**Kick-off: musical dancing toy robot**

We need a battery-operated floor toy for children from three years: a robot that plays tunes, flashes lights, rolls about and swings both arms. Our customer is a toy importer supplying supermarket chains. The chains fix the shelf price and reopen it every year, so our works cost has to start at 6 euros or less without cells. Volume is 100,000 a year.

What it must do:

- Roll on hard floors and short carpet at 0.15 to 0.3 m/s.
- Free itself when it meets a wall or chair leg, and carry on in another direction.
- Swing each arm at least 15 degrees either way, 25 to 60 times a minute.

What it must fit and survive:

- The shelf box gives it 225 mm of height, 165 mm of width and 125 mm of depth.
- It weighs no more than 420 g with cells, so that a small child can carry it.
- It runs at 4.5 V on ordinary household cells and takes 2 W in normal play. One set should last three hours.
- Children force things. It must withstand 70 N at a hand with the arm at the end of its travel, and 50 N at the head with the base held. An arm that has been forced must rejoin the dance without help.
- If the drive is held fast, the motor must be off within 5 seconds.
- It is for dry indoor use and must pass EN 71-1 and EN IEC 62115. The cells may be reached only with a tool, and any screw there must stay with its cover.

Processes and suppliers are open. Please show the main options before settling the layout.

**Design reasoning**

## What the brief comes down to

Three motions are wanted: rolling, escaping and arm swinging. The price leaves little room for motors or sensors. Two loads size the structure:

- **Hand:** the hand's tip hangs 61 mm below the shoulder, so 70 N gives 70 × 61 = 4,270 N mm.
- **Head:** 50 N at its rim acts 125 mm above the waist's seat, which gives 6,250 N mm. At its very top, 150.4 mm up, it gives 7,520.

## One motor for three motions

| Question | Chosen | Rejected, and why |
|---|---|---|
| Escaping a wall | Drive wheels in a freely turning turret | Bumper switch and steering motor: more parts and wiring, against the price |
| Swinging the arms | Worm on the drive's upright shaft | Second motor: at 0.25 A it adds 1.1 W to the 1.8 W already used, over the 2 W limit |
| Cells | Three AA | AAA: about 1 Ah, but three hours at 0.4 A need 1.2 Ah. C: about 130 g heavier, near 505 g |
| Cell position | Across the rear of the base | Lengthwise: 56.6 mm of bay instead of 45, so 123.6 mm deep, with 1.4 mm left |
| Arms at rest | Hanging | Held out sideways: 2 × (40 + 61) = 202 mm wide |

## The turret that finds its own way out

A 130-size motor gives 1 mN m at 8,000 rpm. The train runs 8:40, 10:40 and 10:20 teeth, 40:1 in all. The axle therefore turns at 200 rpm, and 20 mm tyres roll at 0.21 m/s.

The last pinion stands on the turret's own axis. While the way is clear, it turns the wheels. When they are blocked, the same torque swings the turret until they can roll again. No sensor is needed.

Behind it, one plain wheel is fixed to the idler axle and the other spins freely, so neither has to skid in a turn.

| Axis | Needed | Available, at 60% efficiency |
|---|---|---|
| Drive axle | Tyres slip by 3.7 N, the toy's weight, at friction 1 | Rated 24 mN m, or 2.4 N; stalled 60 mN m, or 6 N |
| Turret | Scrubbing with half the weight on its tyres: 1.85 N × 12.2 mm = 23 mN m at friction 1 | Stalled 2.5 × 20 × 0.6 = 30 mN m |
| Shoulders | About 10 mN m with friction, an estimate | A quarter of the upright shaft's 12 mN m, worm at 30%: 3 × 12 × 0.3 × 3 = 32 mN m |

The tyres slip before the motor stalls. The turret needs more than the motor's rated 12 mN m, but only while it turns. The stalled figures are for a full 4.5 V; the cells sag under a stall, so the turret's real margin is smaller and must be tested.

The turret's hub runs on a 2.5 mm journal. Its share of the robot's weight reaches it through a steel washer.

## Arms that give way and come back

The worm drives a 12-tooth wheel at 33 rpm. A 4 mm crank lifts a rod through the hollow waist to a 12 mm lever, which gives asin(4/12) = 19.5 degrees either way. One 3 mm hexagon shaft joins the shoulders, so both arms swing together. Alternate swinging would need a second lever and rod.

A rigid joint would pass a child's force into the worm. Instead, each end of the shaft carries an acetal hub with two spring fingers, whose noses sit in notches inside the arm. They let go at about 45 mN m. The hub is one moulding, which serves the price better than a clutch with a separate spring.

Stops in the torso catch the arm at 35 degrees. As the shaft keeps swinging, it comes to 19.5 degrees on the arm's side, where the nose is at most 15.5 degrees from its notch. The notch should draw it back from 20.

At the stop, 4,270 / 11.4 = 375 N presses on three rib ends. Their area is 3 × 1.2 × 2.9 = 10.4 mm², so the stress is 36 MPa; in the pivot it is an estimated 38. ABS yields at about 42, which would leave the pivot only a tenth in hand, and a broken pivot could cut a child. The arm and torso shells are therefore PC, which yields at about 60 MPa, 1.6 times the pivot's 38.

## A waist that carries the head's push

Four screws hold the waist to the base cover. Tipping about its rear rim, the front screws have a lever of 26.6 mm and the rear ones 13.4. The front ones each take 6,250 × 26.6 / (2 × (26.6² + 13.4²)) = 94 N. Their shelves are therefore 2.4 mm thick, while the cover's general wall is 1.8. Between the shelves a window lets rod and wires pass.

## Materials and processes at 100,000 a year

This volume pays for moulds, and moulds let one piece do several jobs.

| Pieces | Material | Process, and what it asks |
|---|---|---|
| Head and base shells, chassis, door, gearbox, turret, neck, waist | ABS | Injection moulding; walls mostly 1.4 to 1.8 mm, draft, screw wells along the pull |
| Torso and arm shells | PC | Moulded likewise; only cement and grease that do not crack PC |
| Face, chest panel | Black ABS | Moulded; pegs staked |
| Crest, trim, cuffs | ABS | Moulded, then lacquered blue |
| Dome, eyes, hands | PC | Polished moulds; gates on hidden flanges |
| Crowns, worm, crank, lever, detent hubs | Acetal | Moulded; gates off running faces |
| Pinions, shaft gear, worm wheel, rod | PA6 | Moulded; every mesh pairs nylon with acetal |
| Wheels; tyres | PP; TPE | Moulded; tyres stretched on by 3% |
| Stepped shafts | Steel C10C | Headed, knurled, plated; each hub passes freely over earlier knurls |
| Shoulder shaft | Steel S235 | Sawn hexagon bar, plated |
| Cell contacts | Steel DC01 | Stamped, nickel-plated |
| Cell springs | Spring steel | Coiled, nickel-plated |
| Boards | FR4 | Etched, soldered |

Motor, speaker, switch, fuse, thermal cut-out, LEDs, connectors, screws, nut, washer and crown pin are bought.

## Wires past moving joints

Four wires rise through the waist beside the rod, and five pass through the neck. Two run with slack through each hollow shoulder pivot, where the 35 degree stops limit their twist. Keyed plugs let the torso be wired before it closes.

A resettable fuse holding 0.75 A guards against shorts. A stall draws only about 0.85 A, and that fuse trips at 1.5 A. The sound chip therefore reads a shunt under the motor and stops it after 2 s.

Should the chip fail with the motor on, a held motor would go on heating. A flat thermal cut-out therefore lies on the motor's can, in a slot of the gearbox lid, and breaks the motor's lead without the chip.

## Closing it from the base up

1. Fit contacts, switch, idlers and gearbox case to the chassis.
2. Insert the turret and press on its shaft gear against an anvil. Add crown gear, motor, lid and thermal cut-out, press on the worm, then fit the wheels and close the turret.
3. Add worm wheel, crank and rod, screw the waist to the cover, and close the base.
4. Build the head. Lay board, arms, shoulder shaft and head into the torso front.
5. Lay the base in by its waist, screw rod to lever, close the arms, plug in, and close the back.

The user opens only the battery door. Its screw has a 2.5 mm thread and cannot leave the 2.1 mm hole. Screwed shells allow repair, but staked and cemented trim does not come off cleanly.

## Check against the brief

| Target | Verdict |
|---|---|
| Tunes and lights | To be tested: speaker and seven LEDs are drawn, but the chip's program is not written |
| 225 × 165 × 125 mm | Met: 200 × 146 × 112 |
| 420 g | Met by estimate: 330 to 375 g with cells |
| 0.15 to 0.3 m/s | Not yet shown on hard floors: 0.21 at rated load, but an estimated 0.28 rolling freely, only 7% under the limit. Measure it with fresh cells; if it is too fast, the train needs a greater reduction. Carpet to be tested: the switch's knob clears the floor by only 2 mm and the turret by 2.3; if they drag, both must be raised |
| Frees itself | To be tested, above all on carpet |
| Arms 15 degrees, 25 to 60 a minute | Met: 19.5 degrees; 33 a minute, about 44 running freely |
| 70 N at a hand | To be tested: 36 MPa at the stop, an estimated 38 in the pivot; PC yields at about 60 |
| 50 N at the head | To be tested: an estimated 32 MPa in the shelves, and 39 with the push at the head's top. ABS yields at about 42, so the shelves should be thickened first |
| Arm rejoins the dance | To be tested: the shaft comes within 15.5 degrees of the arm, and the notch should catch from 20 |
| 4.5 V, 2 W in play | 4.5 V met by three AA. Power open: an estimated 0.4 A × 4.5 V = 1.8 W; 2.7 W at the motor's rated load. The average over a whole dance, with turns and carpet, must be measured |
| Three hours a set | To be tested: 1.2 Ah needed |
| Motor off within 5 s | To be tested: 2 s intended |
| EN 71-1, EN IEC 62115 | To be tested; the door needs a tool and keeps its screw |
| 6 euros | Not costed; served by one motor, no obstacle sensor and moulded detents. Material, moulding, bought parts and assembly must be priced before release |

These weak spots remain. The waist's shelves have less than a tenth in hand when the head is pushed at its top. A hand gives about 12 mm under 70 N by estimate. The PC of the arm and torso shells costs more than ABS, and its screw bosses must be tested for cracks.

Stall protection depends on a chip program still to be written. That program must also not mistake a slow turn of the turret for a stall. The thermal cut-out's switching temperature has to be found by test before release, and its price counts toward the 6 euros.

design.py (build123d, millimetres) builds the pieces and their assembly, and ends with product, the parts list, where each made piece names the folder of its shop programs. Its other words: bodies: what moves as one, the first standing still; joins: how the copies of a body hold; joints: a tree, each at 0 in the pose drawn; holds_by: the pair that keeps a setting, or hand, or load; stops: copies that meet at the end of a range; loops: pins that close a linkage; couples: gears, screws, belts and cables; followers: pushed along until they touch; rolls: how it runs on the floor; springs: their two ends; cables: drawn only; order: each copy with the way it comes from, and how far; show: about six seconds of the product at work; along: threaded on before the wire is fixed; limbs: a latch, tab or flap that bends as part of its piece; yearly: how many are made in a year; spec: the ratings, loads, sizes and flows of such a product; drives: what moves each axis. Part 1 of 3:

FILE: design.py
"""Max Robot No. 9881: a musical dancing floor toy with a bump-and-go turret and swinging arms."""

import math
from bisect import bisect
from functools import cache
from itertools import accumulate

from build123d import *


# ---- Moulding and screws ----
DRAFT = 0.7
WALL = 1.8  # head, torso and base cover
THIN = 1.4  # chassis, gearbox and turret
RIB = 1.1
LIP = 1.2  # height of the lip between two shells
FIT = 0.1  # play a side between mouldings
GRIP = 0.08  # interference of a hub on its shaft
SCREW_D, PILOT_D, CLEAR_D = 2.3, 1.8, 2.5
BOSS_D, WELL_D, WELL_OUT, WELL_FLOOR = 4.8, 5.2, 7.6, 1.6
PEG_D, STAKE_D, STAKE_H = 1.8, 3.2, 0.8
SHAFT_D, BEARING_D = 2.0, 2.2
STEP_D, LEAD_IN = 2.5, 0.3  # the thicker stretch of a stepped shaft; a hub's lead-in seats on its shoulder
FLANGE_LEAD = 0.4  # chamfer on a flange that a shell closes over

# ---- Heights above the floor ----
SKIRT_Z, DECK_Z, COLLAR_Z = 3.5, 48.0, 51.0
SHOULDER_Z = 118.5
RIM_Z = 174.5

# ---- Head, from the centre of its rim ----
BOWL_R, BOWL_Z, BOWL_FLARE, HEAD_H, CHIN_R = 28.5, -6.0, 35, 32.0, 3.0
DOME_R, DOME_Z, DOME_WALL = 26.4, -2.4, 1.5
DOME_FLANGE_R, DOME_FLANGE_Z = 27.0, (-3.0, -1.6)
BROW_W, BROW_TOP_W, BROW_H = 14.4, 7.4, 4.5
CREST_W, CREST_H, CREST_FOOT_H, CREST_FLARE = 4.4, 1.5, 1.8, 25
CREST_PEGS_Y = (-11.0, 11.0)
FACE_Z, FACE_Y, FACE_R, FACE_T = -17.2, -31.5, 40.0, 1.4
BEZEL_A, BEZEL_B, BEZEL_W, BEZEL_PROUD = 24.0, 13.0, 1.2, 0.6
EYE_X, EYE_R, EYE_RING, EYE_SPLIT = 11.3, 5.5, 1.5, 1.4
FACE_WALL, EYE_BACK_Y, EYE_FLANGE_D, EYE_FLANGE_T = 1.3, -22.5, 13.0, 1.2
EYE_CONE_L, EYE_CUP_D, EYE_LED_Y = 8.0, 5.2, -8.4
FACE_PEGS = [(side * 20.2, FACE_Z) for side in (-1, 1)]
HEAD_SCREWS, HEAD_SCREW_Y = [(0, -12.6), (0, -23.8)], -12.0
LIGHT_BOARD, LIGHT_BOARD_Z, LIGHT_RIB_X = (30.0, 30.0, 1.0), -7.0, 10.0
DOME_LEDS = [(-5.5, 4.0), (5.5, 4.0), (0.0, -6.0)]
NECK_D, NECK_GROOVE_D, NECK_COLLAR_D = 24.0, 21.4, 32.0
KEY_W = 2.4  # keys in the grooves of neck, waist and hands

# ---- Torso, from the middle of the shoulder axis; rows are z, x0, x1, half depth, fullness ----
TORSO_TOP, TORSO_STEP, TORSO_BOTTOM, NECK_COLLAR_Z = 16.0, -1.0, -59.0, 18.5
SHOULDER_X = 40.0  # the back mirrors the front
YOKE_ROWS = [(z, -SHOULDER_X, SHOULDER_X, 26.0, 4.0) for z in (TORSO_STEP, 8.0, TORSO_TOP)]
YOKE_TOP = (8.0, 8.0, 8.0, 7.0, 4.0)  # rounded end: its height, its run at x0, at x1 and in depth, its fullness
TRUNK_ROWS = [(TORSO_BOTTOM, -36.0, 36.0, 24.0, 3.6), (-30.0, -37.6, 37.6, 24.6, 3.9), (4.0, -39.0, 39.0, 24.9, 4.0)]
TRUNK_BOTTOM = (23.0, 16.0, 16.0, 2.2, 2.0)
BIB_Y, BIB_BULGE_Z, BIB_BULGE_R, BIB_EDGE_R = 27.0, -8.0, 430.0, 4.0
BIB_R, BIB_Z, BIB_FLARE = 20.0, -37.0, 5.5
BEAD_W, BEAD_H, TRIM_W, TRIM_H = 4.4, 0.8, 2.1, 1.2
PANEL_R, PANEL_TOP, PANEL_T = 14.2, -0.7, 1.4
BADGE, BADGE_Z = (9.0, 5.2), -7.0
NOTCH_W, NOTCH_Z, NOTCH_Y = 15.0, 12.6, -24.2
PANEL_PEGS = [(-12.0, -4.5), (12.0, -4.5), (0.0, -46.0)]
TRIM_PEG_D, TRIM_PEGS_Z = 1.3, (6.0, -24.0)
TORSO_SCREWS, TORSO_SCREW_Y = [(side * x, z) for x, z in ((27.0, 7.6), (26.0, -42.0)) for side in (-1, 1)], -6.0
TORSO_PILOTS_Y = (-20.8, -20.8, -18.5, -18.5)  # cored down to the wall
HEX_AF, HEX_GRIP = 3.0, 0.06  # the shoulder shaft
SADDLE_X, SLEEVE_D, SLEEVE_JOURNAL_D = 15.0, 6.8, 5.6  # the lever's sleeve runs in the saddles
SOUND_BOARD, SOUND_BOARD_AT, SOUND_SCREW_X = (46.0, 30.0, 1.0), (0.0, -15.0, -24.0), 17.5
SPEAKER_D, SPEAKER_AT = 29.0, (0.0, 22.6, -22.0)
GRILLE_HOLE, GRILLE_PITCH = 1.8, 4.0
WAIST_D, WAIST_GROOVE_D, WAIST_SEAT_Z, WAIST_COLLAR_D = 40.0, 37.4, 49.6, 50.0
WAIST_SCREW_R, WAIST_SCREW_ANGLES, WAIST_SCREW_Z = 15.7, (25, 155, 205, 335), 45.2
WAIST_FLOOR, WAIST_WINDOW_W = 2.4, 22.4

# ---- Arm on the +x side, from the same point ----
ARM_WALL = 1.6
ARM_ROWS = [(-25.0, 38.9, 62.6, 11.8, 2.5), (-7.0, 40.4, 61.4, 12.0, 2.8), (10.2, 40.4, 55.4, 11.0, 2.8)]
ARM_TOP, ARM_BOTTOM = (9.0, 3.6, 6.0, 8.6, 2.3), (6.0, 5.0, 3.0, 3.0, 2.2)
BUTTON_AT, BUTTON_RISE, BUTTON_D, BUTTON_RING = (57.7, 1.9), 33, 16.0, 0.9
CAP_R, CAP_H = 13.0, 2.7
ELBOW, SPLAY, ELBOW_R = (51.6, -20.2), 15, 3.4
CUFF_D, WRIST_D, CUFF_L, CUFF_WALL = 19.8, 17.0, 14.2, 1.5
CLASP_W, CLASP_Z, CLASP_Y = 8.8, (-3.2, 5.6), -9.2
HAND_R, HAND_DOWN, HAND_WALL, HAND_FACETS = 14.6, 27.0, 1.4, 14
STEM_D, STEM_GROOVE_D, HAND_LED_DOWN = 13.6, 11.0, 11.8
TRUNNION_D, TRUNNION_BORE, TRUNNION_FLANGE_D, SOCKET_X, TRUNNION_ROOT_X = 15.0, 9.4, 18.0, 36.4, 43.0
MOUTH_D, MOUTH_X = 10.6, (34.0, 35.0)  # the bore's wider mouth cores lug and flange, and tapers from and to
ARM_SCREW, ARM_PIN = (54.0, -11.0), (44.6, -14.0)
ARM_STOP, STOP_Y, STOP_RIBS_Z = 35, 13.0, (-9.0, -11.4, -13.8)
LUG_X, LUG_FLANK = (31.6, 34.6), (8.0, 14.8)  # the flank, from and to how far below the axis it lies at the stop
HUB_X, HUB_D, HUB_L = 16.0, 5.8, 14.0
FINGER_L, FINGER_R, FINGER_INNER, FINGER_W = 17.8, 4.35, (1.9, 3.2), (4.4, 3.4)  # pairs are root and tip
NOSE_R, NOSE_D, NOSE_L, NOSE_PRELOAD, NOTCH_ANGLE = 5.0, 2.0, 3.2, 0.1, 44
TRACK_X, END_RIB_X = (45.2, 47.2), (48.6, 50.0)

# ---- Base, from the floor under the waist ----
BASE_X, NOSE_Y, TAIL_Y = 41.5, -55.0, 57.0  # nose and tail
BOW_Y, NOSE_SLOPE, NOSE_Z, BROW_R, TAIL_R, BASE_EDGE_R = 100.0, 66, 9.0, 24.0, 12.0, 2.6  # below the brow
SEAMS_X, SEAM_W, SEAM_DEPTH = (36.4, 38.7), 0.8, 0.5
POD_X, POD_Y, POD_R, POD_EDGE_R = (39.2, 53.0), (14.0, 28.0), 25.6, 4.2  # the pods' side view
LAMP_DEPTH, LAMP_Z, LAMP_ANGLES = 0.6, (11.5, 25.0), (5.6, 12.6)  # recessed panels in the nose
GRILLE_BARS = [(11.5, 14.0, 4.4), (17.0, 19.5, 3.9), (22.5, 25.0, 3.4)]  # z0, z1, half angle
FLOOR_Z = 5.2  # top of the chassis plate
BASE_SCREWS = [(side * x, y, z) for x, y, z in ((31.0, -31.0, 33.0), (34.4, 44.0, 36.5)) for side in (-1, 1)]
SWITCH_AT, SWITCH_SCREW_Y, SWITCH_TRAVEL = (32.5, -14.5, 10.0), 7.5, 3.0

# Bay for three IEC R6 (AA) cells, 14.5 x 50.5 at most
CELL_D, CELL_L, CELL_PITCH, CELL_Z = 14.3, 50.3, 15.0, 12.7
BAY_X, BAY_Y, BAY_TOP = 28.3, 29.7, 20.2
BAY_HALF = 1.5 * CELL_PITCH
CELLS_Y = [BAY_Y + k * CELL_PITCH for k in (-1, 0, 1)]
DOOR_T, DOOR_X, DOOR_TONGUE_X, DOOR_SCREW, DOOR_SCREW_Z = 1.5, 29.6, -35.5, (34.0, BAY_Y), 7.0
NUT_AF, NUT_H, NUT_Z = 5.0, 2.0, 10.4  # ISO 4032 M2.5
KEEPER_T, KEEPER_GAP, KEEPER_NOTCH = 0.9, 0.5, (3.2, 1.2)  # the cover's rib over the nut, and its notch for the screw's tip
CAPTIVE_D, CAPTIVE_WAIST_D, CAPTIVE_L, CAPTIVE_THREAD_L, CAPTIVE_HOLE = 2.5, 1.8, 8.0, 3.2, 2.1
HOOK_W, HOOKS_Y = 6.0, (19.5, 33.5)
DOOR_NOTCH_W, DOOR_NOTCH_DEPTH = 6.0, 0.6  # in the rebate, beside the door's gate
CONTACT_T, CONTACT_W, CONTACT_H, BUTTON_H, BUTTON_TOP_D = 0.38, 10.4, 14.6, 0.8, 3.0
TAG_W, TAG_H, CONTACT_SLOT = 3.2, 5.6, 0.6
TAG_FOLD, TAG_FOLD_R = 70, 0.4
SPRING_D, SPRING_WIRE, SPRING_FREE = 5.6, 0.5, 9.5
SPRING_FITTED = 2 * (BAY_X - CONTACT_T) - BUTTON_H - CELL_L

# ---- Bump-and-go turret and idlers ----
TURRET_Y, TURRET_D, TURRET_Z, WELL_R, WELL_TOP = -20.0, 42.0, (3.8, 21.9), 22.0, 23.0
SPIGOT_D, TURRET_HUB_Z, TURRET_SCREW_Y, TURRET_SCREW_Z = 8.0, (16.8, 23.4), 14.0, 12.0
THRUST_WASHER = (2.7, 6.0, 0.5)  # ISO 7089 M2.5
AXLE_Z, TYRE_T, TYRE_W, WHEEL_X, WHEEL_W, WHEEL_NOSE = 10.0, 2.0, 5.0, 8.7, 6.0, 0.2
CHEEKS_X, THRUST_R = [(-8.4, -7.1), (6.8, 8.1)], 1.9  # the first cheek alone, between crown and wheel, holds the axle endwise: 0.15 of float
TYRE_STRETCH = 0.25
WHEEL_DROP = 0.5  # one drive wheel may sink, so that it can slip
IDLER_Y, IDLER_Z, IDLER_X, IDLER_W, IDLER_HUB = 25.0, 23.0, 44.6, 4.0, 2.9
IDLER_FLOOR, IDLER_HEAD = 1.0, (3.6, 0.8)

# ---- Gear train: module, teeth and profile shift ----
MODULE, BACKLASH, PINION_SHIFT = 0.5, 0.05, 0.35
MOTOR_TEETH, CROWN_TEETH, PINION_TEETH, GEAR_TEETH, AXLE_TEETH = 8, 40, 10, 40, 20
WORM_MODULE, WORM_D, WORM_Z, WHEEL_TEETH, WHEEL_SHIFT, WORM_WHEEL_W, WORM_SEAT_D = 0.8, 6.4, (35.5, 44.7), 12, 0.3, 3.0, 1.5
CASE_Z, MOTOR_Z = WELL_TOP + 1.5, 33.5
CROWN_X = -(MODULE * (PINION_TEETH + GEAR_TEETH) / 2 + 0.05)
MOTOR_Y, MOTOR_D, MOTOR_FLAT, MOTOR_L, MOTOR_TAG = -1.9, 20.1, 15.1, 25.0, (4.5, 23.0)  # 130 frame
MOTOR_NOSE_D, MOTOR_TAIL_D = 6.15, 9.9
CUTOUT, CUTOUT_TAB = (2.8, 11.0, 1.0), (2.0, 2.7, 0.6)  # the thermal cutout over its tabs; a tab's width, length and top
CASE_X, CASE_Y, CASE_R, LID_T = (-24.5, 11.4), (-31.9, -3.5), 9.0, 1.5
CASE_SCREWS, LID_SCREWS = [(24.0, -2.5), (-31.0, -2.5)], [(-6.5, -34.6), (2.0, 14.0)]
GEAR_Z, TURRET_PINION_Z = (26.1, 29.2), (13.0, 16.6)
GEAR_RECESS = 1.0  # of the shaft gear's web below its face
CRANK_Y = TURRET_Y + WORM_D / 2 + WORM_MODULE * (WHEEL_TEETH / 2 + WHEEL_SHIFT) + 0.06
CRANK_Z, CRANK_R, LEVER_R = 41.0, 4.0, 12.0
BRACKET_X, CRANK_X, ROD_X, ROD_T = (1.7, 3.4), 3.6, 6.6, 2.0
GATE_ROOM = 0.7  # the bracket at the crank axle's thin end stands this much further out, clear of the worm wheel's gate
JOURNAL_D, EYE_D, ROD_RIB_H, CRANK_AXLE_D = 4.6, 7.6, 1.6, 3.0
CRANK_NOSE_D, CRANK_NOSE_L = 5.8, 1.0  # the nose runs on the bracket, and keeps the crank's arm clear of worm and lid
ROD_ROOM = 1.0  # between the rod's lower eye and the base cover
AXLE_RATIO = CROWN_TEETH / MOTOR_TEETH * GEAR_TEETH / PINION_TEETH * AXLE_TEETH / PINION_TEETH
MOTOR_RPM, MOTOR_TORQUE, MOTOR_STALL, GEAR_YIELD = 8000, 0.001, 0.0025, 0.6  # N m

# At mid stroke the rod stands square to both the crank and the lever.
ROD_L = math.sqrt(CRANK_Y**2 + (SHOULDER_Z - CRANK_Z) ** 2 - (LEVER_R - CRANK_R) ** 2)
ROD_LEAN = math.degrees(math.atan2(-CRANK_Y, SHOULDER_Z - CRANK_Z) + math.atan2(LEVER_R - CRANK_R, ROD_L))


# ======== Features that many pieces share ========


def sin(angle):
    return math.sin(math.radians(angle))


def cos(angle):
    return math.cos(math.radians(angle))


def tan(angle):
    return math.tan(math.radians(angle))


def cut(*solids):
    add(list(solids), mode=Mode.SUBTRACT)


def keep(solid):
    add(solid, mode=Mode.INTERSECT)


def pin(d, tip, root, draft=DRAFT):
    """A boss or a cored hole: d across at its tip, wider toward its root."""
    way = Vector(root) - Vector(tip)
    plane = Plane(tip, z_dir=way)
    if not draft:
        return Solid.make_cylinder(d / 2, way.length, plane)
    return Solid.make_cone(d / 2, d / 2 + way.length * tan(draft), way.length, plane)


def faceted(rings):
    """A solid of flat faces through rings of corners."""
    sides = [(a[k - 1], a[k], b[k], b[k - 1]) for a, b in zip(rings, rings[1:]) for k in range(len(a))]
    return Solid(Shell([Face(Wire.make_polygon(corners)) for corners in (rings[0], *sides, rings[-1])])).fix()


def block(x, y, z, along=None, r=0.0, draft=DRAFT):
    """A rib, pad or pocket between pairs of coordinates. The pair of the axis named runs from tip to root; r rounds the corners along it."""
    k = "xyz".index(along or "z")
    w, u, v = ((x, y, z)[(k + i) % 3] for i in range(3))
    frame = (Plane.YZ, Plane.ZX, Plane.XY)[k]
    rings = []
    for at, g in ((w[0], 0), (w[1], abs(w[1] - w[0]) * tan(draft) * bool(along))):
        u0, u1, v0, v1 = min(u) - g, max(u) + g, min(v) - g, max(v) + g
        rings.append([frame.from_local_coords((a, b, at)) for a, b in ((u0, v0), (u1, v0), (u1, v1), (u0, v1))])
    solid = faceted(rings)
    return solid.fillet(r, [e for e in solid.edges() if abs(e.tangent_at().dot(frame.z_dir)) > 0.5]) if r else solid


def turned(profile, plane=Plane.XY):
    """A solid of revolution about the plane's z, from corners (r, z)."""
    face = Face(Wire.make_polygon([(r, 0, z) for r, z in profile]))
    return Solid.revolve(face, 360, Axis.Z).moved(plane.location)


def ball(r, centre):
    return Solid.make_sphere(r).moved(Location(centre) * Rot(0, 0, 90))


def past(y, way):
    """Everything beyond y, toward the back (1) or the front (-1)."""
    return block((-150, 150), (y, y + way * 150), (-150, 150))


def screw_well(seat, mouth):
    """The outside of a well whose floor meets a boss at seat, and the room for screw and driver in it."""
    way = (Vector(mouth) - Vector(seat)).normalized()
    floor = Vector(seat) + way * WELL_FLOOR
    return pin(WELL_OUT, seat, mouth), [pin(WELL_D, floor, Vector(mouth) + way), pin(CLEAR_D, Vector(seat) - way * 0.01, floor + way, 0)]


def pilot(mouth, bottom):
    """The hole for a tapping screw, with its lead-in."""
    way = Vector(bottom) - Vector(mouth)
    return turned([(0, -0.01), (PILOT_D / 2 + 0.3, -0.01), (PILOT_D / 2 + 0.02, 0.3), (PILOT_D / 2 + 0.02 - way.length * tan(0.52), way.length), (0, way.length)], Plane(mouth, z_dir=way))


def bore(d, z0, z1):
    """A hole along z with a lead-in at z0."""
    way = math.copysign(1, z1 - z0)
    return turned([(0, z0), (d / 2 + 0.25, z0), (d / 2, z0 + way * LEAD_IN), (d / 2, z1), (0, z1)])


def hex_bore(stations, turn=0):
    """A hole along z for the shoulder shaft, through stations (z, play across the flats); a flat faces the angle turn."""
    corners = [turn + 30 + 60 * k for k in range(6)]
    return faceted([[((HEX_AF + play) * tan(30) * cos(a), (HEX_AF + play) * tan(30) * sin(a), z) for a in corners] for z, play in stations])


def half_bearing(d, x0, x1):
    """A front shell's half of a bore along x, flared at the parting as a lead-in."""
    depth = 0.9
    half = math.sqrt(d * d / 4 - depth**2) - 0.05
    return [pin(d, (x0, 0, 0), (x1, 0, 0), 0), block((x0, x1), (-depth, 0.01), (-half, half), "y", draft=30)]


def half_section(z, x0, x1, depth, fullness, tilt):
    """The front half of a level section, with draft; it runs on a little past the parting."""
    middle, half, lean, count = (x0 + x1) / 2, (x1 - x0) / 2, depth * tan(1.5), 16
    turns = [k * 0.45 for k in range(401)]
    rise = [abs(sin(t)) ** (2 / fullness) if 0 < t < 179.9 else 0 for t in turns]
    fine = [Vector(middle + (half - lean * r) * math.copysign(abs(cos(t)) ** (2 / fullness), cos(t)), -depth * r) for t, r in zip(turns, rise)]
    run = [0, *accumulate((b - a).length for a, b in zip(fine, fine[1:]))]
    step = run[-1] / count
    spots = [(bisect(run, k * step) - 1, k * step) for k in range(1, count)]
    inner = [fine[i] + (fine[i + 1] - fine[i]) * ((s - run[i]) / (run[i + 1] - run[i])) for i, s in spots]
    on = [Vector(side * tan(2.5), 1).normalized() * step for side in (1, -1)]
    points = [Vector(p.X, p.Y, z + p.Y * tilt) for p in (fine[0] + on[0], fine[0], *inner, fine[-1], fine[-1] + on[1])]
    return Wire([Edge.make_spline(points, parameters=list(range(count + 3))), Edge.make_line(points[-1], points[0])])


def pillow(rows, inset, bottom=None, top=None, tilts=(-DRAFT, 2.0), count=20):
    """The front half of a smooth body through three rows, its ends rounded; inset gives the room inside it."""
    levels = [r[0] for r in rows]
    z0, z1 = levels[0] + inset, levels[2] - inset
    fine = []
    for k in range(601):
        z = z0 + (z1 - z0) * (1 - cos(k * 0.3)) / 2
        weights = [math.prod((z - b) / (a - b) for b in levels if b != a) for a in levels]
        x0, x1, depth, fullness = (sum(w * r[i] for w, r in zip(weights, rows)) for i in range(1, 5))
        x0, x1, depth = x0 + inset, x1 - inset, depth - inset
        for end, gone in ((bottom, z - z0), (top, z1 - z)):
            if end and gone < end[0] - inset:
                f = 1 - math.sqrt(1 - (0.992 * (1 - gone / (end[0] - inset))) ** 2)
                x0, x1, depth = x0 + f * (end[1] - inset), x1 - f * (end[2] - inset), depth - f * (end[3] - inset)
                fullness += (end[4] - fullness) * min(f / 0.87, 1)
        fine.append((z, x0, x1, depth, fullness, tan(tilts[0] + (tilts[1] - tilts[0]) * (z - z0) / (z1 - z0))))
    run = [0, *accumulate(math.hypot(b[0] - a[0], max(abs(v - u) for u, v in zip(a[1:4], b[1:4]))) for a, b in zip(fine, fine[1:]))]
    picks = [min(bisect(run, run[-1] * k / count) - 1, 600) for k in range(count)] + [600]
    return Solid.make_loft([half_section(*fine[i]) for i in picks])


def keyed_hole(d, z0, z1):
    """The hole in two shells for a groove of diameter d, with notches for its keys."""
    return [pin(d + 2 * FIT, (0, 0, z0), (0, 0, z1), 0), block((-d / 2 - 1.3, d / 2 + 1.3), (-KEY_W / 2 - FIT, KEY_W / 2 + FIT), (z0, z1))]


def involute(angle):
    return math.tan(angle) - angle


def tooth_half(teeth, module, shift, thinner, r):
    """Half the angle of a 20 degree involute tooth at radius r, in radians."""
    pitch_r = module * teeth / 2
    base = pitch_r * cos(20)
    thick = module * (math.pi / 2 + 2 * shift * tan(20)) - thinner
    return thick / (2 * pitch_r) + involute(math.radians(20)) - involute(math.acos(min(base / r, 1)))


def spur(teeth, module, shift, thinner=BACKLASH):
    """The outline of a spur gear with a tooth on +x. Pinions have short tips; gears have long ones, to stay in mesh when the bores' play parts them."""
    pitch_r = module * teeth / 2
    root, tip = pitch_r - module * (1.2 - shift), pitch_r + module * (shift + (0.8 if teeth < 14 else 1.12))
    foot = max(root, pitch_r * cos(20))
    edges = []
    for k in range(teeth):
        def at(r, side, k=k):
            angle = 2 * math.pi * k / teeth + side * tooth_half(teeth, module, shift, thinner, r)
            return Vector(r * math.cos(angle), r * math.sin(angle))
        for side in (-1, 1):
            edges.append(Edge.make_three_point_arc(at(foot, side), at((foot + tip) / 2, side), at(tip, side)))
            if foot > root:
                edges.append(Edge.make_line(at(root, side), at(foot, side)))
        edges += [Edge.make_line(at(tip, -1), at(tip, 1)), Edge.make_line(at(root, 1), at(root, -1, k + 1))]
    return Face(Wire.combine(edges)[0])


def crown_gap(pinion):
    """From a pinion's axis to the root of the crown that it drives."""
    return MODULE * (pinion / 2 + 1.15 + PINION_SHIFT)


def crown_teeth(teeth, pinion, radii):
    """Face teeth standing on z = 0, one on +x; their flanks lie flatter outward, as the pinion needs."""
    gap, base = crown_gap(pinion), MODULE * pinion / 2 * cos(20)
    ends = []
    for r in radii:
        rolling = r * pinion / teeth
        slope = math.tan(math.acos(min(base / rolling, cos(9))))
        thick = 2 * math.pi * r / teeth - 2 * rolling * tooth_half(pinion, MODULE, PINION_SHIFT, BACKLASH, rolling) - 2 * BACKLASH
        half = lambda z: min(max(thick / 2 + (gap - z - rolling) * slope, 0.07), math.pi * r / teeth - 0.12)
        ends.append(Wire.make_polygon([(r, side * half(z), z) for side, z in ((-1, 0), (1, 0), (1, 2 * MODULE), (-1, 2 * MODULE))]))
    tooth = Solid.make_loft(ends, ruled=True)
    return [tooth.rotate(Axis.Z, 360 * k / teeth) for k in range(teeth)]


# ======== Head ========

FACE_CENTRE = (0, FACE_Y + FACE_R, FACE_Z)
DOME_CENTRE = (0, 0, DOME_Z)


def oval(inset, y0=-36.0, y1=-3.0, draft=DRAFT):
    """The face's outline, drawn along y with draft."""
    grow = (y1 - y0) * tan(draft)
    return Solid.make_loft([Wire.make_ellipse(BEZEL_A - inset + g, BEZEL_B - inset + g, Plane.XZ.offset(-y).shift_origin((0, y, FACE_Z))) for y, g in ((y0, 0), (y1, grow))], ruled=True)


@cache
def head_skin(inset):
    """The bowl, open above when it is a room."""
    r, floor = BOWL_R - inset, inset - HEAD_H
    knee = (r * cos(BOWL_FLARE), BOWL_Z - r * sin(BOWL_FLARE))
    chin = (knee[0] - (knee[1] - floor) * tan(BOWL_FLARE), floor)
    rim = (math.sqrt(r * r - (BOWL_Z + 0.1) ** 2), -0.1)
    with BuildPart() as skin:
        with BuildSketch(Plane.YZ) as side:
            with BuildLine():
                ThreePointArc(rim, (r, BOWL_Z), knee)
                Polyline(knee, chin, (NECK_D / 2 - 2, floor - 0.15), (0, floor - 0.15), (0, 1), (rim[0] - 8, 1 if inset else 0.4), rim)
            make_face()
            fillet(side.vertices().sort_by_distance((*chin, 0))[0], CHIN_R - inset)
        revolve(axis=Axis.Z)
    return skin.part


@cache
def visor(inset, depth):
    """The oval tube that carries the face, ending depth behind the face's surface."""
    return oval(inset, draft=1.1) & ball(FACE_R - depth, FACE_CENTRE)


def head_seats():
    """The groove for the dome's flange, the open top and the hole for the neck."""
    low, high = DOME_FLANGE_Z
    r = DOME_FLANGE_R + FIT
    groove = turned([(0, low - 0.15), (r - 3, low - 0.15), (r, low), (r, high + 0.05), (DOME_R + FIT, high + 0.1), (DOME_R + FIT, 2), (0, 2)])
    return [groove & block((-40, 40), (-DOME_R - 0.16, DOME_R + 0.16), (-9, 9)), *keyed_hole(NECK_GROOVE_D, -HEAD_H - 1, -HEAD_H + WALL + 0.5)]


def head_ribs(side):
    """The ledge under the dome's flange, and the slotted ribs that hold the light board."""
    low, edge = DOME_FLANGE_Z[0], LIGHT_BOARD[1] / 2
    ledge = turned([(DOME_R - 1.3, low + 0.5), (DOME_R + 1, low + 0.5), (DOME_R + 1, low - 1.4), (DOME_R - 1.3, low - 1.2)])
    slot = block((-20, 20), (0, side * (edge - 1.4)), (LIGHT_BOARD_Z - 0.05, LIGHT_BOARD_Z + LIGHT_BOARD[2] + 0.1))
    ribs = [block((x - RIB / 2, x + RIB / 2), (side * (edge - 4), side * 30), (LIGHT_BOARD_Z - 1.8, low - 0.6), "y") - slot for x in (-LIGHT_RIB_X, LIGHT_RIB_X)]
    return [ledge, *ribs]


def face_recess(deeper=0.0):
    return oval(BEZEL_W - deeper - 0.1, y1=-15, draft=-DRAFT) - ball(FACE_R - FACE_T - deeper, FACE_CENTRE)


def brow():
    """The tab that rises in front of the dome."""
    with BuildPart() as tab:
        with BuildSketch(Plane.XZ):
            Polygon((-BROW_W / 2 - 1.1, -1.4), (BROW_W / 2 + 1.1, -1.4), (BROW_TOP_W / 2, BROW_H), (-BROW_TOP_W / 2, BROW_H), align=None)
        extrude(amount=BOWL_R + 2)
        keep(ball(DOME_R + CREST_H + 0.2, DOME_CENTRE))
        cut(ball(DOME_R + 0.15, DOME_CENTRE))
    return tab.part


def make_head_front():
    with BuildPart() as room:
        add([head_skin(WALL), visor(WALL, FACE_T + FACE_WALL)])
        cut(*head_ribs(-1), *[pin(BOSS_D, (x, HEAD_SCREW_Y, z), (x, FACE_Y, z)) for x, z in HEAD_SCREWS])
        cut(*[pin(EYE_FLANGE_D + 0.2, (x, EYE_BACK_Y, FACE_Z), (x, FACE_Y, FACE_Z)) for x in (-EYE_X, EYE_X)])  # seats for the eyes' flanges
    with BuildPart() as shell:
        add(head_skin(0) & past(0, -1))
        add(head_skin(WALL / 2) & block((-40, 40), (-0.5, LIP), (-HEAD_H + 4, DOME_FLANGE_Z[0] - 2)))  # lip
        add(visor(0, -BEZEL_PROUD))
        cut(room.part, face_recess())
        cut(*head_seats())
        add(brow())
        cut(ball(2.2, (0, -BOWL_R - 1.2, -0.3)))  # dimple
        cut(*[pilot((x, HEAD_SCREW_Y, z), (x, FACE_Y + 4.5, z)) for x, z in HEAD_SCREWS])
        cut(*[pin(PEG_D + 0.15, (x, -15, z), (x, FACE_Y, z), 0) for x, z in FACE_PEGS])
        cut(*[pin(2 * EYE_R + 0.25, (x, EYE_BACK_Y + 0.1, FACE_Z), (x, FACE_Y, FACE_Z), 0.55) for x in (-EYE_X, EYE_X)])
    return shell.part


def head_wells():
    return [screw_well((x, HEAD_SCREW_Y, z), (x, BOWL_R + 1, z)) for x, z in HEAD_SCREWS]


def make_head_rear():
    with BuildPart() as room:
        add(head_skin(WALL))
        cut(*head_ribs(1))
    with BuildPart() as shell:
        add(head_skin(0) & past(0, 1))
        cut(room.part, head_skin(WALL / 2 - FIT) & block((-40, 40), (-1, LIP + FIT), (-HEAD_H + 3.8, DOME_FLANGE_Z[0] - 1.8)))  # rebate
        cut(*head_seats())
        for tube, holes in head_wells():
            add(tube & head_skin(0.5))
            cut(*holes)
    return shell.part


def make_dome():
    # Flange and flats
    low, high = DOME_FLANGE_Z
    inner, flat = DOME_R - DOME_WALL, DOME_R + 0.06
    with BuildPart() as dome:
        with BuildSketch(Plane.XZ):
            with Locations((0, DOME_Z)):
                Circle(DOME_R)
                Circle(inner, mode=Mode.SUBTRACT)
            Polygon((0, high - 0.5), (30, high - 0.5), (30, 30), (0, 30), align=None, mode=Mode.INTERSECT)
            Polygon((inner + 0.05, low), (DOME_FLANGE_R, low), (DOME_FLANGE_R, high), (inner + 0.3, high), (inner + 0.05, high - 0.4), align=None)
        revolve(axis=Axis.Z)
        cut(past(flat, 1), past(-flat, -1))  # flats that key it
        cut(past(flat, 1).rotate(Axis.Z, -90))  # flat for the gate
        cut(*[pin(PEG_D + 0.1, (0, y, 10), (0, y, 30), 0) for y in CREST_PEGS_Y])
    return dome.part


def make_crest():
    """The rib over the dome, from the brow to the back of the rim."""
    half = CREST_W / 2
    with BuildPart() as crest:
        add(block((0.2 - half, half - 0.2), (-35, 35), (DOME_R, 0.3), "z"))
        add(block((-half, half), (-35, -20), (BROW_H + CREST_FOOT_H, BROW_H), "z", draft=CREST_FLARE))  # its foot flares into the brow
        keep(ball(DOME_R + CREST_H, DOME_CENTRE))
        cut(ball(DOME_R + 0.03, DOME_CENTRE), block((-5, 5), (-35, 0), (-1, BROW_H + FIT)))
        for y in CREST_PEGS_Y:
            top = DOME_Z + math.sqrt(DOME_R**2 - y * y)
            add(pin(PEG_D, (0, y, top - 2.6), (0, y, top + 0.8), 0))
    return crest.part


def eye_arcs(grow):
    with BuildSketch() as arcs:
        Circle(EYE_R + grow)
        Circle(EYE_R - EYE_RING - grow, mode=Mode.SUBTRACT)
        Rectangle(3 * EYE_R, EYE_SPLIT - 2 * grow, mode=Mode.SUBTRACT)
    return arcs.sketch


def make_face_plate(staked=True):
    """The black face. Its pegs are melted over behind the head's wall; unstaked they are longer."""
    behind = FACE_R - FACE_T - FACE_WALL
    with BuildPart() as face:
        add(oval(BEZEL_W + 0.25, y1=-15) & ball(FACE_R, FACE_CENTRE))
        cut(ball(FACE_R - FACE_T + 0.02, FACE_CENTRE))
        with BuildSketch(Plane.XZ.offset(20)):
            with Locations((-EYE_X, FACE_Z), (EYE_X, FACE_Z)):
                add(eye_arcs(0.12))
        extrude(amount=15, mode=Mode.SUBTRACT)
        tail = STAKE_H if staked else STAKE_H * (STAKE_D / PEG_D) ** 2
        for x, z in FACE_PEGS:
            add((pin(PEG_D, (x, -10, z), (x, FACE_Y, z), 0) & ball(FACE_R - 0.6, FACE_CENTRE)) - ball(behind - tail, FACE_CENTRE))
            if staked:
                add((pin(STAKE_D, (x, -10, z), (x, FACE_Y, z), 0) & ball(behind - 0.02, FACE_CENTRE)) - ball(behind - tail, FACE_CENTRE))
    return face.part


def eye_cone(grow=0.0):
    """The hollow cone inside an eye, its tip toward the LED."""
    r = EYE_R - EYE_RING - 0.08 + grow
    return turned([(0, -0.01), (r, -0.01), (grow + 0.15, EYE_CONE_L), (0, EYE_CONE_L)], Plane((0, EYE_BACK_Y, 0), z_dir=(0, 1, 0)))


def make_eye():
    """A light guide. A 3 mm LED shines from a blind cup onto a hollow cone, which reflects its beam along the funnel's wall
    into two arcs through the face. The flange seats in the head. Its origin is on the face's level, at y = 0."""
    flange, neck, mouth = EYE_BACK_Y + EYE_FLANGE_T, EYE_BACK_Y + EYE_CONE_L, EYE_LED_Y - 1
    with BuildPart() as eye:
        with BuildSketch(Plane.XY):
            rim = [(EYE_FLANGE_D / 2, EYE_BACK_Y), (EYE_FLANGE_D / 2, flange), (EYE_R + 0.2, flange)]
            Polygon((0, EYE_BACK_Y), *rim, (EYE_CUP_D / 2, neck), (EYE_CUP_D / 2 - 0.1, mouth), (0, mouth), align=None)
        revolve(axis=Axis.Y)
        with BuildSketch(Plane.XZ.offset(-EYE_BACK_Y)):
            add(eye_arcs(0.08))
        extrude(amount=10, taper=1)
        keep(ball(FACE_R + 0.1, (-EYE_X, FACE_CENTRE[1], 0)))
        cut(eye_cone(), pin(3.02, (0, neck + 0.9, 0), (0, mouth, 0), 0.55))
    return eye.part


def groove(d, groove_d, z0, z1, leads):
    """Corners (r, z) of a groove from z0 up to z1 in a tube of diameter d; its flanks open a little, and leads are the chamfers on them."""
    low, high = ([(d / 2, z + way * (0.1 + lead)), (d / 2 - lead, z + way * 0.1)][: 1 + bool(lead)] for z, way, lead in zip((z0, z1), (-1, 1), leads))
    return [*low, (groove_d / 2, z0), (groove_d / 2, z1), *high[::-1]]


def groove_keys(groove_d, z0, z1):
    return [block((side * (groove_d / 2 - 0.5), side * (groove_d / 2 + 1.1)), (-KEY_W / 2, KEY_W / 2), (z0 - 0.3, z1 + 0.3)) for side in (-1, 1)]


NECK_H = RIM_Z - HEAD_H - SHOULDER_Z - NECK_COLLAR_Z


def make_neck():
    """A tube with a keyed groove for the torso and one for the head; z = 0 is the top of the torso's collar."""
    grooves = [(-WALL + 0.1, 0.2), (NECK_H - 0.2, NECK_H + WALL - 0.1)]
    z0, z1 = grooves[0][0] - 1.5, grooves[1][1] + 1.5
    inner = NECK_GROOVE_D / 2 - 1.4
    lower, upper = (groove(NECK_D, NECK_GROOVE_D, *g, leads) for g, leads in zip(grooves, ((FLANGE_LEAD, 0), (0, FLANGE_LEAD))))
    with BuildPart() as neck:
        with BuildSketch(Plane.XZ):
            Polygon((inner + 0.15, z0), (NECK_D / 2, z0 + 0.2), *lower, *upper, (NECK_D / 2, z1 - 0.2), (inner, z1), align=None)
        revolve(axis=Axis.Z)
        add([key for g in grooves for key in groove_keys(NECK_GROOVE_D, *g)])
    return neck.part


# ======== Torso ========


def shield(r, top, front_r=None, y0=-30.0, y1=3.0):
    """The U of the chest, r at its round end and flaring up to top, drawn along y; front_r is its size at y0."""
    ends = []
    for y, size in ((y0, front_r or r), (y1, r)):
        foot = [Vector(side * size * cos(BIB_FLARE), y, BIB_Z - size * sin(BIB_FLARE)) for side in (-1, 1)]
        z = top + size - r
        head = [Vector(p.X + side * (z - p.Z) * tan(BIB_FLARE), y, z) for side, p in zip((-1, 1), foot)]
        ends.append(Wire([Edge.make_three_point_arc(foot[0], (0, y, BIB_Z - size), foot[1]), Edge.make_line(foot[1], head[1]), Edge.make_line(head[1], head[0]), Edge.make_line(head[0], foot[0])]))
    return Solid.make_loft(ends, ruled=True)


def outer_shield(r, top=25.0):
    return shield(r + 0.35, top, r)


def inner_shield(r, top=25.0):
    return shield(r - 0.35, top, r)


@cache
def chest(proud):
    """The chest's side view, drawn across: a long arc in front that rounds over into the shoulders."""
    top = TORSO_TOP + 0.3 + proud
    with BuildPart() as body:
        with BuildSketch(Plane.YZ) as side:
            with Locations((BIB_BULGE_R - BIB_Y, BIB_BULGE_Z)):
                Circle(BIB_BULGE_R + proud)
            Polygon((-40, -65), (4, -65), (4, top + 4 * tan(2)), (-40, top - 40 * tan(2)), align=None, mode=Mode.INTERSECT)
            fillet(side.vertices().filter_by(lambda v: v.X < 0 < v.Y), max(BIB_EDGE_R + proud, 0.5))
        extrude(amount=32, both=True)
    return body.part


@cache
def torso_skin(inset):
    """The front half of trunk, yoke, bib and neck collar, running a little past the parting."""
    r, z = NECK_COLLAR_D / 2 - inset, NECK_COLLAR_Z - inset
    with BuildPart() as skin:
        add(pillow(TRUNK_ROWS, inset, bottom=TRUNK_BOTTOM, tilts=(-DRAFT, 0), count=26))
        add(pillow(YOKE_ROWS, inset, top=YOKE_TOP, count=12))
        add(outer_shield(BIB_R - inset) & chest(-inset if inset else BEAD_H))
        if not inset:
            cut(inner_shield(BIB_R - BEAD_W) - chest(0))
        add(turned([(0, 10), (r, 10), (r, z), (NECK_D / 2 - 2, z + 0.15), (0, z + 0.15)]))
        keep(past(2, -1))
    return skin.part


def shoulder_sockets():
    """A pad in each side wall for the arm's trunnion, and its hole."""
    pads, holes = [], []
    for side in (-1, 1):
        plane = Plane((0, 0, 0), x_dir=(0, 1, 0), z_dir=(side, 0, 0))
        pads.append(turned([(0, SOCKET_X), (6, SOCKET_X), (8.8, SOCKET_X + 0.12), (8.8, SHOULDER_X + 0.05), (6, SHOULDER_X + 0.2), (0, SHOULDER_X + 0.2)], plane))
        holes += half_bearing(TRUNNION_D + 0.3, side * 30, side * 45)
    return pads, holes


@cache
def torso_half():
    """What both shells share, as the front one: wall, shoulder sockets, shaft saddles and arm stops."""
    pads, holes = shoulder_sockets()
    ribs = []
    for side in (-1, 1):
        ribs.append(block((side * SADDLE_X - RIB / 2, side * SADDLE_X + RIB / 2), (0, -30), (-5.6, 20), "y", draft=0.55))
        ribs.append(block((side * (SOCKET_X + 0.1), side * 41), (0, -30), (-TRUNNION_FLANGE_D / 2 - 0.6, TRUNNION_FLANGE_D / 2 + 0.6), "y", draft=0.55))
        ribs += [block((side * (LUG_X[0] - 0.3), side * 41), (-STOP_Y, -30), (z - 0.6, z + 0.6), "y") for z in STOP_RIBS_Z]  # the lug pushes them end on
    with BuildPart() as half:
        add(torso_skin(0) & past(0, -1))
        cut(torso_skin(WALL))
        add([rib & torso_skin(0.5) for rib in ribs])
        add([pad & block((side * (SOCKET_X + 1.2), side * 45), (-20, 0), (-20, 20)) for side, pad in zip((-1, 1), pads)])
        cut(*holes, *half_bearing(SLEEVE_JOURNAL_D + 2 * FIT, -20, 20))
        cut(*keyed_hole(NECK_GROOVE_D, NECK_COLLAR_Z - WALL - 0.5, NECK_COLLAR_Z + 1), *keyed_hole(WAIST_GROOVE_D, TORSO_BOTTOM - 1, TORSO_BOTTOM + WALL + 0.6))
    return half.part


def lip_runs(grow, y):
    """Where the lip runs: down both flanks, and over both shoulders."""
    runs = []
    for side in (-1, 1):
        runs.append(block((side * (24 - grow), side * 45), y, (TORSO_BOTTOM - 1, -11 + grow)))
        runs.append(block((side * (27 - grow), side * 45), y, (10 - grow, TORSO_TOP + 1)))
    return runs


def panel_recess(deeper=0.0):
    return inner_shield(PANEL_R + FIT + 0.1 + deeper, PANEL_TOP - 0.15 + deeper) - chest(-PANEL_T - deeper)


def throat_notch(grow=0.0):
    half = NOTCH_W / 2 + grow
    with BuildPart() as notch:
        with BuildSketch(Plane.XZ.offset(-NOTCH_Y - grow)):
            with Locations((0, NOTCH_Z - grow)):
                Polygon((-half, 0), (half, 0), (half + 3.2, 5), (-half - 3.2, 5), align=None)
        extrude(amount=6, taper=-3)
    return notch.part


TRIM_R = BIB_R - BEAD_W / 2
TRIM_PEGS = [(0, BIB_Z - TRIM_R)] + [(side * (TRIM_R / cos(BIB_FLARE) + (z - BIB_Z) * tan(BIB_FLARE)), z) for z in TRIM_PEGS_Z for side in (-1, 1)]
SOUND_SCREWS = [(side * SOUND_SCREW_X, SOUND_BOARD_AT[2]) for side in (-1, 1)]
PANEL_BACK = PANEL_T + 1.5


def make_torso_front():
    board_y = SOUND_BOARD_AT[1] - SOUND_BOARD[2]
    with BuildPart() as shell:
        add(torso_half())
        add([(torso_skin(WALL / 2) & run) - torso_skin(WALL) for run in lip_runs(0, (0, LIP))])
        add((inner_shield(PANEL_R + 1.8, PANEL_TOP + 1.4) & chest(-1)) - chest(-PANEL_BACK))  # floor behind the panel
        add(block((-NOTCH_W / 2 - 3, NOTCH_W / 2 + 3), (NOTCH_Y + 1.6, -30), (NOTCH_Z - 1.6, 20), "y") & chest(-0.6))
        add([pin(BOSS_D, (x, TORSO_SCREW_Y, z), (x, -30, z)) & torso_skin(0.5) for x, z in TORSO_SCREWS])
        add([pin(BOSS_D, (x, board_y, z), (x, -30, z)) & chest(-1.6) for x, z in SOUND_SCREWS])
        cut(panel_recess(), throat_notch())
        cut(*[pilot((x, TORSO_SCREW_Y, z), (x, floor, z)) for (x, z), floor in zip(TORSO_SCREWS, TORSO_PILOTS_Y)])
        cut(*[pilot((x, board_y, z), (x, -23.6, z)) for x, z in SOUND_SCREWS])
        cut(*[pin(PEG_D + 0.15, (x, -21, z), (x, -30, z), 0) for x, z in PANEL_PEGS])
        cut(*[pin(TRIM_PEG_D + 0.1, (x, -10, z), (x, -30, z), 0) - chest(BEAD_H - 1.7) for x, z in TRIM_PEGS])
    return shell.part


def torso_wells():
    return [screw_well((x, TORSO_SCREW_Y, z), (x, 30, z)) for x, z in TORSO_SCREWS]


def make_torso_rear():
    """The back, with the speaker's seat and grille."""
    _, seat, z = SPEAKER_AT
    with BuildPart() as shell:
        add(torso_half().mirror(Plane.XZ))
        cut(*[torso_skin(WALL / 2 - FIT) & run for run in lip_runs(0.2, (-1, LIP + FIT))])
        r = SPEAKER_D / 2 + FIT
        ring = [(r + 0.3, seat - 2.2), (r + 1.3, seat - 2.2), (r + 1.4, 30), (r - 1.3, 30), (r - 1.2, seat), (r, seat), (r, seat - 1.8)]
        add(turned(ring, Plane((0, 0, z), z_dir=(0, 1, 0))) & chest(-0.8).mirror(Plane.XZ))
        with BuildSketch(Plane.XZ.offset(-seat)):
            with Locations((0, z)):
                Circle(GRILLE_HOLE / 2)
                for k in (1, 2, 3):
                    with PolarLocations(k * (GRILLE_PITCH - 0.2), 6 * k):
                        Circle(GRILLE_HOLE / 2)
        extrude(amount=-8, mode=Mode.SUBTRACT)
        for tube, holes in torso_wells():
            add([tube & torso_skin(0.5).mirror(Plane.XZ), tube & past(-1, -1)])
            cut(*holes)
    return shell.part


def make_chest_panel(staked=True):
    """The black panel with its oval badge. Its pegs are melted over inside the chest; unstaked they are longer."""
    tail = STAKE_H if staked else STAKE_H * (STAKE_D / PEG_D) ** 2
    with BuildPart() as panel:
        with BuildSketch(Plane.XZ.offset(20)):
            with Locations((0, BADGE_Z)):
                Ellipse(*BADGE)
        extrude(amount=10)
        keep(chest(0.2))
        add(outer_shield(PANEL_R - 0.05, PANEL_TOP + 0.3) & chest(-0.1))
        cut(chest(0.02 - PANEL_T))
        for x, z in PANEL_PEGS:
            add((pin(PEG_D, (x, -10, z), (x, -30, z), 0) & chest(-0.6)) - chest(-PANEL_BACK - tail))
            if staked:
                add((pin(STAKE_D, (x, -10, z), (x, -30, z), 0) & chest(-PANEL_BACK - 0.02)) - chest(-PANEL_BACK - tail))
    return panel.part


def make_chest_trim():
    """The blue band that lies on the bead, round the panel and over the shoulders."""
    with BuildPart() as trim:
        add(outer_shield(TRIM_R + TRIM_W / 2) & chest(BEAD_H + TRIM_H))
        cut(inner_shield(TRIM_R - TRIM_W / 2), chest(BEAD_H + 0.03), past(-0.2, 1))
        add([(pin(TRIM_PEG_D, (x, -10, z), (x, -30, z), 0) & chest(BEAD_H + 0.5)) - chest(BEAD_H - 1.5) for x, z in TRIM_PEGS])
    return trim.part


WAIST_H = SHOULDER_Z + TORSO_BOTTOM - WAIST_SEAT_Z
WAIST_SCREWS = [(WAIST_SCREW_R * cos(a), WAIST_SCREW_R * sin(a)) for a in WAIST_SCREW_ANGLES]


def make_waist():
    """A tube with a keyed groove for the torso, and four bosses for the screws from the base; z = 0 is its foot."""
    span = (WAIST_H - 0.03, WAIST_H + WALL + 0.27)
    top, r, inner = span[1] + 1.5, WAIST_D / 2, WAIST_GROOVE_D / 2 - 1.4
    with BuildPart() as waist:
        with BuildSketch(Plane.XZ):
            Polygon((r - 1.6, 0), (r - 0.3, 0), (r, 0.3), *groove(WAIST_D, WAIST_GROOVE_D, *span, (0, FLANGE_LEAD)), (r - 0.4, top - 0.15), (inner, top), (inner + 0.05, WAIST_H - 1.2), (r - 1.7, WAIST_H - 2.4), align=None)
        revolve(axis=Axis.Z)
        add(groove_keys(WAIST_GROOVE_D, *span))
        web = block((WAIST_SCREW_R, inner + 1.25), (-1.5, 1.5), (0, WAIST_H - 1), "z")
        for angle, (x, y) in zip(WAIST_SCREW_ANGLES, WAIST_SCREWS):
            add([pin(BOSS_D, (x, y, 0), (x, y, top - 1)), web.rotate(Axis.Z, angle)])
            cut(pilot((x, y, 0), (x, y, top - 2.4)))
    return waist.part


# ======== Arms ========

FOREARM = Plane((ELBOW[0], 0, ELBOW[1]), x_dir=(cos(SPLAY), 0, sin(SPLAY)), z_dir=(-sin(SPLAY), 0, cos(SPLAY)))  # z runs up from the hand
BUTTON = Plane((BUTTON_AT[0], 0, BUTTON_AT[1]), x_dir=(0, 1, 0), z_dir=(cos(BUTTON_RISE), 0, sin(BUTTON_RISE)))
SHOULDER = Plane((0, 0, 0), x_dir=(0, 1, 0), z_dir=(1, 0, 0))

@cache
def arm_skin(inset):
    """The front half of the upper arm: flattened under the shoulder button, and rounded off square to the forearm."""
    r, seat, blend = BUTTON_D / 2 - inset, CUFF_D / 2 - 0.3, ELBOW_R - inset
    arc = [(seat + blend * sin(a), ELBOW_R + 0.1 - blend * cos(a)) for a in (0, 30, 60)]
    with BuildPart() as elbow:
        with BuildSketch(Plane.XZ):
            with BuildLine():
                ThreePointArc(*arc)
                Polyline(arc[2], (arc[2][0] + 8 * cos(60), arc[2][1] + 8 * sin(60)), (20, -12), (0, -12), (0, inset - 0.25), arc[0])
            make_face()
        revolve(axis=Axis.Z)
    with BuildPart() as cap:
        with BuildSketch(Plane.XZ):
            with Locations((0, CAP_H - CAP_R)):
                Circle(CAP_R - inset)
            Polygon((0, -4), (r + 1.3, -4), (r - 0.1, -inset), (r - 0.3, BUTTON_RING - inset), (0, 5), align=None, mode=Mode.INTERSECT)
        revolve(axis=Axis.Z)
    with BuildPart() as skin:
        add(pillow(ARM_ROWS, inset, bottom=ARM_BOTTOM, top=ARM_TOP, tilts=(-1, 3), count=24))
        cut(elbow.part.moved(FOREARM.location), turned([(0, 0.3 - inset), (16, -0.3 - inset), (16, 12), (0, 12)], BUTTON))
        add(cap.part.moved(BUTTON.location))
    return skin.part


def clasp_notch(grow=0.0):
    """The cuff's clasp slides through the front shell's floor into this notch."""
    half = CLASP_W / 2 + grow
    return block((-half, half), (-14, 0), (-3, CLASP_Z[1] + 0.05 + grow), "y").moved(FOREARM.location)


def trunnion():
    """The hollow pivot with its flange, and the fan-shaped lug whose flank lies flat on the torso's stop ribs at ARM_STOP."""
    r, flange, x0, x1 = TRUNNION_D / 2, TRUNNION_FLANGE_D / 2, LUG_X[1] - 0.5, SOCKET_X - 0.2
    flank = [(s * sin(ARM_STOP) - STOP_Y * cos(ARM_STOP), -s * cos(ARM_STOP) - STOP_Y * sin(ARM_STOP)) for s in LUG_FLANK]
    rim = [(flange, x0), (flange, x1 - 0.1 - FLANGE_LEAD), (flange - FLANGE_LEAD, x1 - 0.1), (r, x1)]
    root = [(r, SHOULDER_X + 0.35), (r + 0.7, SHOULDER_X + 0.4), (r + 0.7, TRUNNION_ROOT_X - 0.8), (0, TRUNNION_ROOT_X - 0.8)]
    with BuildPart() as pivot:
        with BuildSketch(Plane.YZ.offset(LUG_X[0] - 1)):
            Circle(flange)
            Polygon((0, 0), (0.3 - flange, 0), *flank, (0, flank[1][1] - 0.05), align=None)
        extrude(amount=5)
        keep(block((LUG_X[0] + 0.1, LUG_X[1] - 0.1), (-flange - 1, 0), (-25, flange + 2), "y", draft=0.6))
        add(turned([(0, x0), *rim, *root], SHOULDER))
        cut(turned([(0, 30), (MOUTH_D / 2, 30), (MOUTH_D / 2, MOUTH_X[0]), (TRUNNION_BORE / 2 - 0.1, MOUTH_X[1]), (0, MOUTH_X[1])], SHOULDER))
    return pivot.part


def detent_notch():
    """A V with like flanks; it takes the nose back in from 20 degrees off, and the stops leave an arm 15.5 off at most."""
    apex, run = NOSE_R + NOSE_D / 2 / sin(NOTCH_ANGLE) - NOSE_PRELOAD, 2.5
    with BuildPart() as notch:
        with BuildSketch(Plane.YZ.offset(TRACK_X[0] - 0.5)):
            Polygon((-apex, 0), (run - apex, -run * tan(NOTCH_ANGLE)), (run - apex, run * tan(NOTCH_ANGLE)), align=None)
        extrude(amount=TRACK_X[1] - TRACK_X[0] + 1)
    return notch.part


@cache
def arm_half():
    """What all four shells share, as the front one on the +x side."""
    r = BUTTON_D / 2
    ribs = [((SHOULDER_X, TRUNNION_ROOT_X), -TRUNNION_D / 2 - 1), (TRACK_X, -7.4), (END_RIB_X, -4.2)]  # the trunnion's root, the detent's track, the shaft's end bearing
    with BuildPart() as half:
        add(arm_skin(0))
        add(turned([(0, -4), (r + 1.4, -4), (r, 0), (r, BUTTON_RING - 0.2), (r - 0.3, BUTTON_RING), (0, BUTTON_RING + 0.3)], BUTTON))  # the ring round the button
        add(trunnion())
        keep(past(0, -1))
        cut(arm_skin(ARM_WALL))
        add([block(x, (0, -15), (z, 12), "y", draft=0.55) & arm_skin(0.5) for x, z in ribs])
        cut(pin(TRUNNION_BORE, (30, 0, 0), (TRACK_X[1] + 0.5, 0, 0), 0), detent_notch())
        cut(*half_bearing(2 * (HEX_AF * tan(30) + FIT), END_RIB_X[0] - 0.3, END_RIB_X[1] + 0.3))
        cut(*[hole.moved(FOREARM.location) for hole in keyed_hole(STEM_GROOVE_D, -3, ARM_WALL + 0.5)])
    return half.part


def make_left_arm_front():
    (x, z), (px, pz) = ARM_SCREW, ARM_PIN
    with BuildPart() as shell:
        add(arm_half())
        cut(clasp_notch())
        add([pin(BOSS_D, (x, 0, z), (x, -15, z)) & arm_skin(0.5), pin(4.0, (px, 0, pz), (px, -15, pz)) & arm_skin(0.5)])
        cut(pilot((x, 0, z), (x, -9.5, z)), pin(PEG_D + 0.1, (px, -7, pz), (px, 0, pz), 0))
    return shell.part


def arm_well():
    x, z = ARM_SCREW
    return screw_well((x, 0, z), (x, 14, z))


def make_left_arm_rear():
    px, pz = ARM_PIN
    tube, holes = arm_well()
    inside = arm_skin(0.5).mirror(Plane.XZ)
    with BuildPart() as shell:
        add(arm_half().mirror(Plane.XZ))
        add([tube & inside, pin(3.0, (px, 0, pz), (px, 15, pz)) & inside])
        add(turned([(0, 0), (PEG_D / 2, 0), (PEG_D / 2, 2.1), (PEG_D / 2 - 0.3, 2.5), (0, 2.5)], Plane((px, 0, pz), z_dir=(0, -1, 0))))
        cut(*holes)
    return shell.part


def make_right_arm_front():
    with BuildPart() as shell:
        add(mirror(make_left_arm_front(), Plane.YZ, mode=Mode.PRIVATE))
    return shell.part


def make_right_arm_rear():
    with BuildPart() as shell:
        add(mirror(make_left_arm_rear(), Plane.YZ, mode=Mode.PRIVATE))
    return shell.part


def make_cuff():
    """The blue forearm, with the clasp that keys it to the upper arm; z = 0 is the elbow."""
    top, half = -0.1, CLASP_W / 2 - 0.4
    with BuildPart() as cuff:
        with BuildSketch(Plane.XZ) as wall:
            Polygon((0, top), (0, -CUFF_L), (WRIST_D / 2, -CUFF_L), (CUFF_D / 2 - 0.2, -5), (CUFF_D / 2, top), align=None)
            fillet(wall.vertices().filter_by(lambda v: v.X > 1 and v.Y < -1), 0.5)
        revolve(axis=Axis.Z)
        add(block((-half, half), (-11.0, -8.0), (CLASP_Z[0], top), "z", 0.5, 5))
        add(block((-half, half), (-10.9, CLASP_Y - 0.35), (CLASP_Z[1], top), "z", 0.5, 3))
        add([block((1.2 - half, half - 1.2), (-12.2, -10.4), (z, top), "z", 0.6, 4) for z in (CLASP_Z[0] + 1.1, CLASP_Z[1] - 1.1)])
        cut(turned([(0, 0), (CUFF_D / 2 - CUFF_WALL, 0), (CUFF_D / 2 - CUFF_WALL - 0.2, -5), (WRIST_D / 2 - CUFF_WALL, 0.6 - CUFF_L), (WRIST_D / 2 - CUFF_WALL, -CUFF_L - 1), (0, -CUFF_L - 1)]))
        centring = block((STEM_D / 2 + 0.2, CUFF_D / 2 - CUFF_WALL + 0.05), (-0.5, 0.5), (-0.6, 0.5 - CUFF_L), "z", draft=0.55) & pin(WRIST_D - 1.5, (0, 0, -CUFF_L), (0, 0, 0), 6)
        add([centring.rotate(Axis.Z, 45 + 90 * k) for k in range(4)])
    return cuff.part


@cache
def hand_ball(inset):
    """A ball of flat facets, like a disco lamp; z = 0 is the elbow."""
    r = HAND_R - inset
    turns = [360 * k / HAND_FACETS for k in range(HAND_FACETS)]
    return faceted([[(r * sin(t) * cos(a), r * sin(t) * sin(a), -HAND_DOWN - r * cos(t)) for a in turns] for t in range(13, 170, 22)])


def make_hand_half():
    """Half a clear hand. Its stem is keyed in the arm's floor, and holds a 5 mm LED by its flange."""
    r, floor, led = STEM_D / 2, ARM_WALL + 0.05, -HAND_LED_DOWN
    inner, throat = r - HAND_WALL, STEM_GROOVE_D / 2 - HAND_WALL
    with BuildPart() as half:
        add(hand_ball(0))
        add(turned([(0, -16), (r, -16), *groove(STEM_D, STEM_GROOVE_D, -0.15, floor - 0.1, (0, FLANGE_LEAD)), (r, floor + 1.3), (0, floor + 1.6)]))
        add(groove_keys(STEM_GROOVE_D, -0.15, floor - 0.1))
        cut(hand_ball(HAND_WALL))
        seat = [(inner, led + 1.5), (2.4, led + 1.3), (2.4, led + 0.1), (3.0, led + 0.05), (3.0, led - 1.05), (2.6, led - 1.1), (2.6, led - 5)]
        cut(turned([(0, 6), (throat, 6), (throat, -1.3), (inner, -2), *seat, (0, led - 5)]))
        keep(past(0, -1))
    return half.part
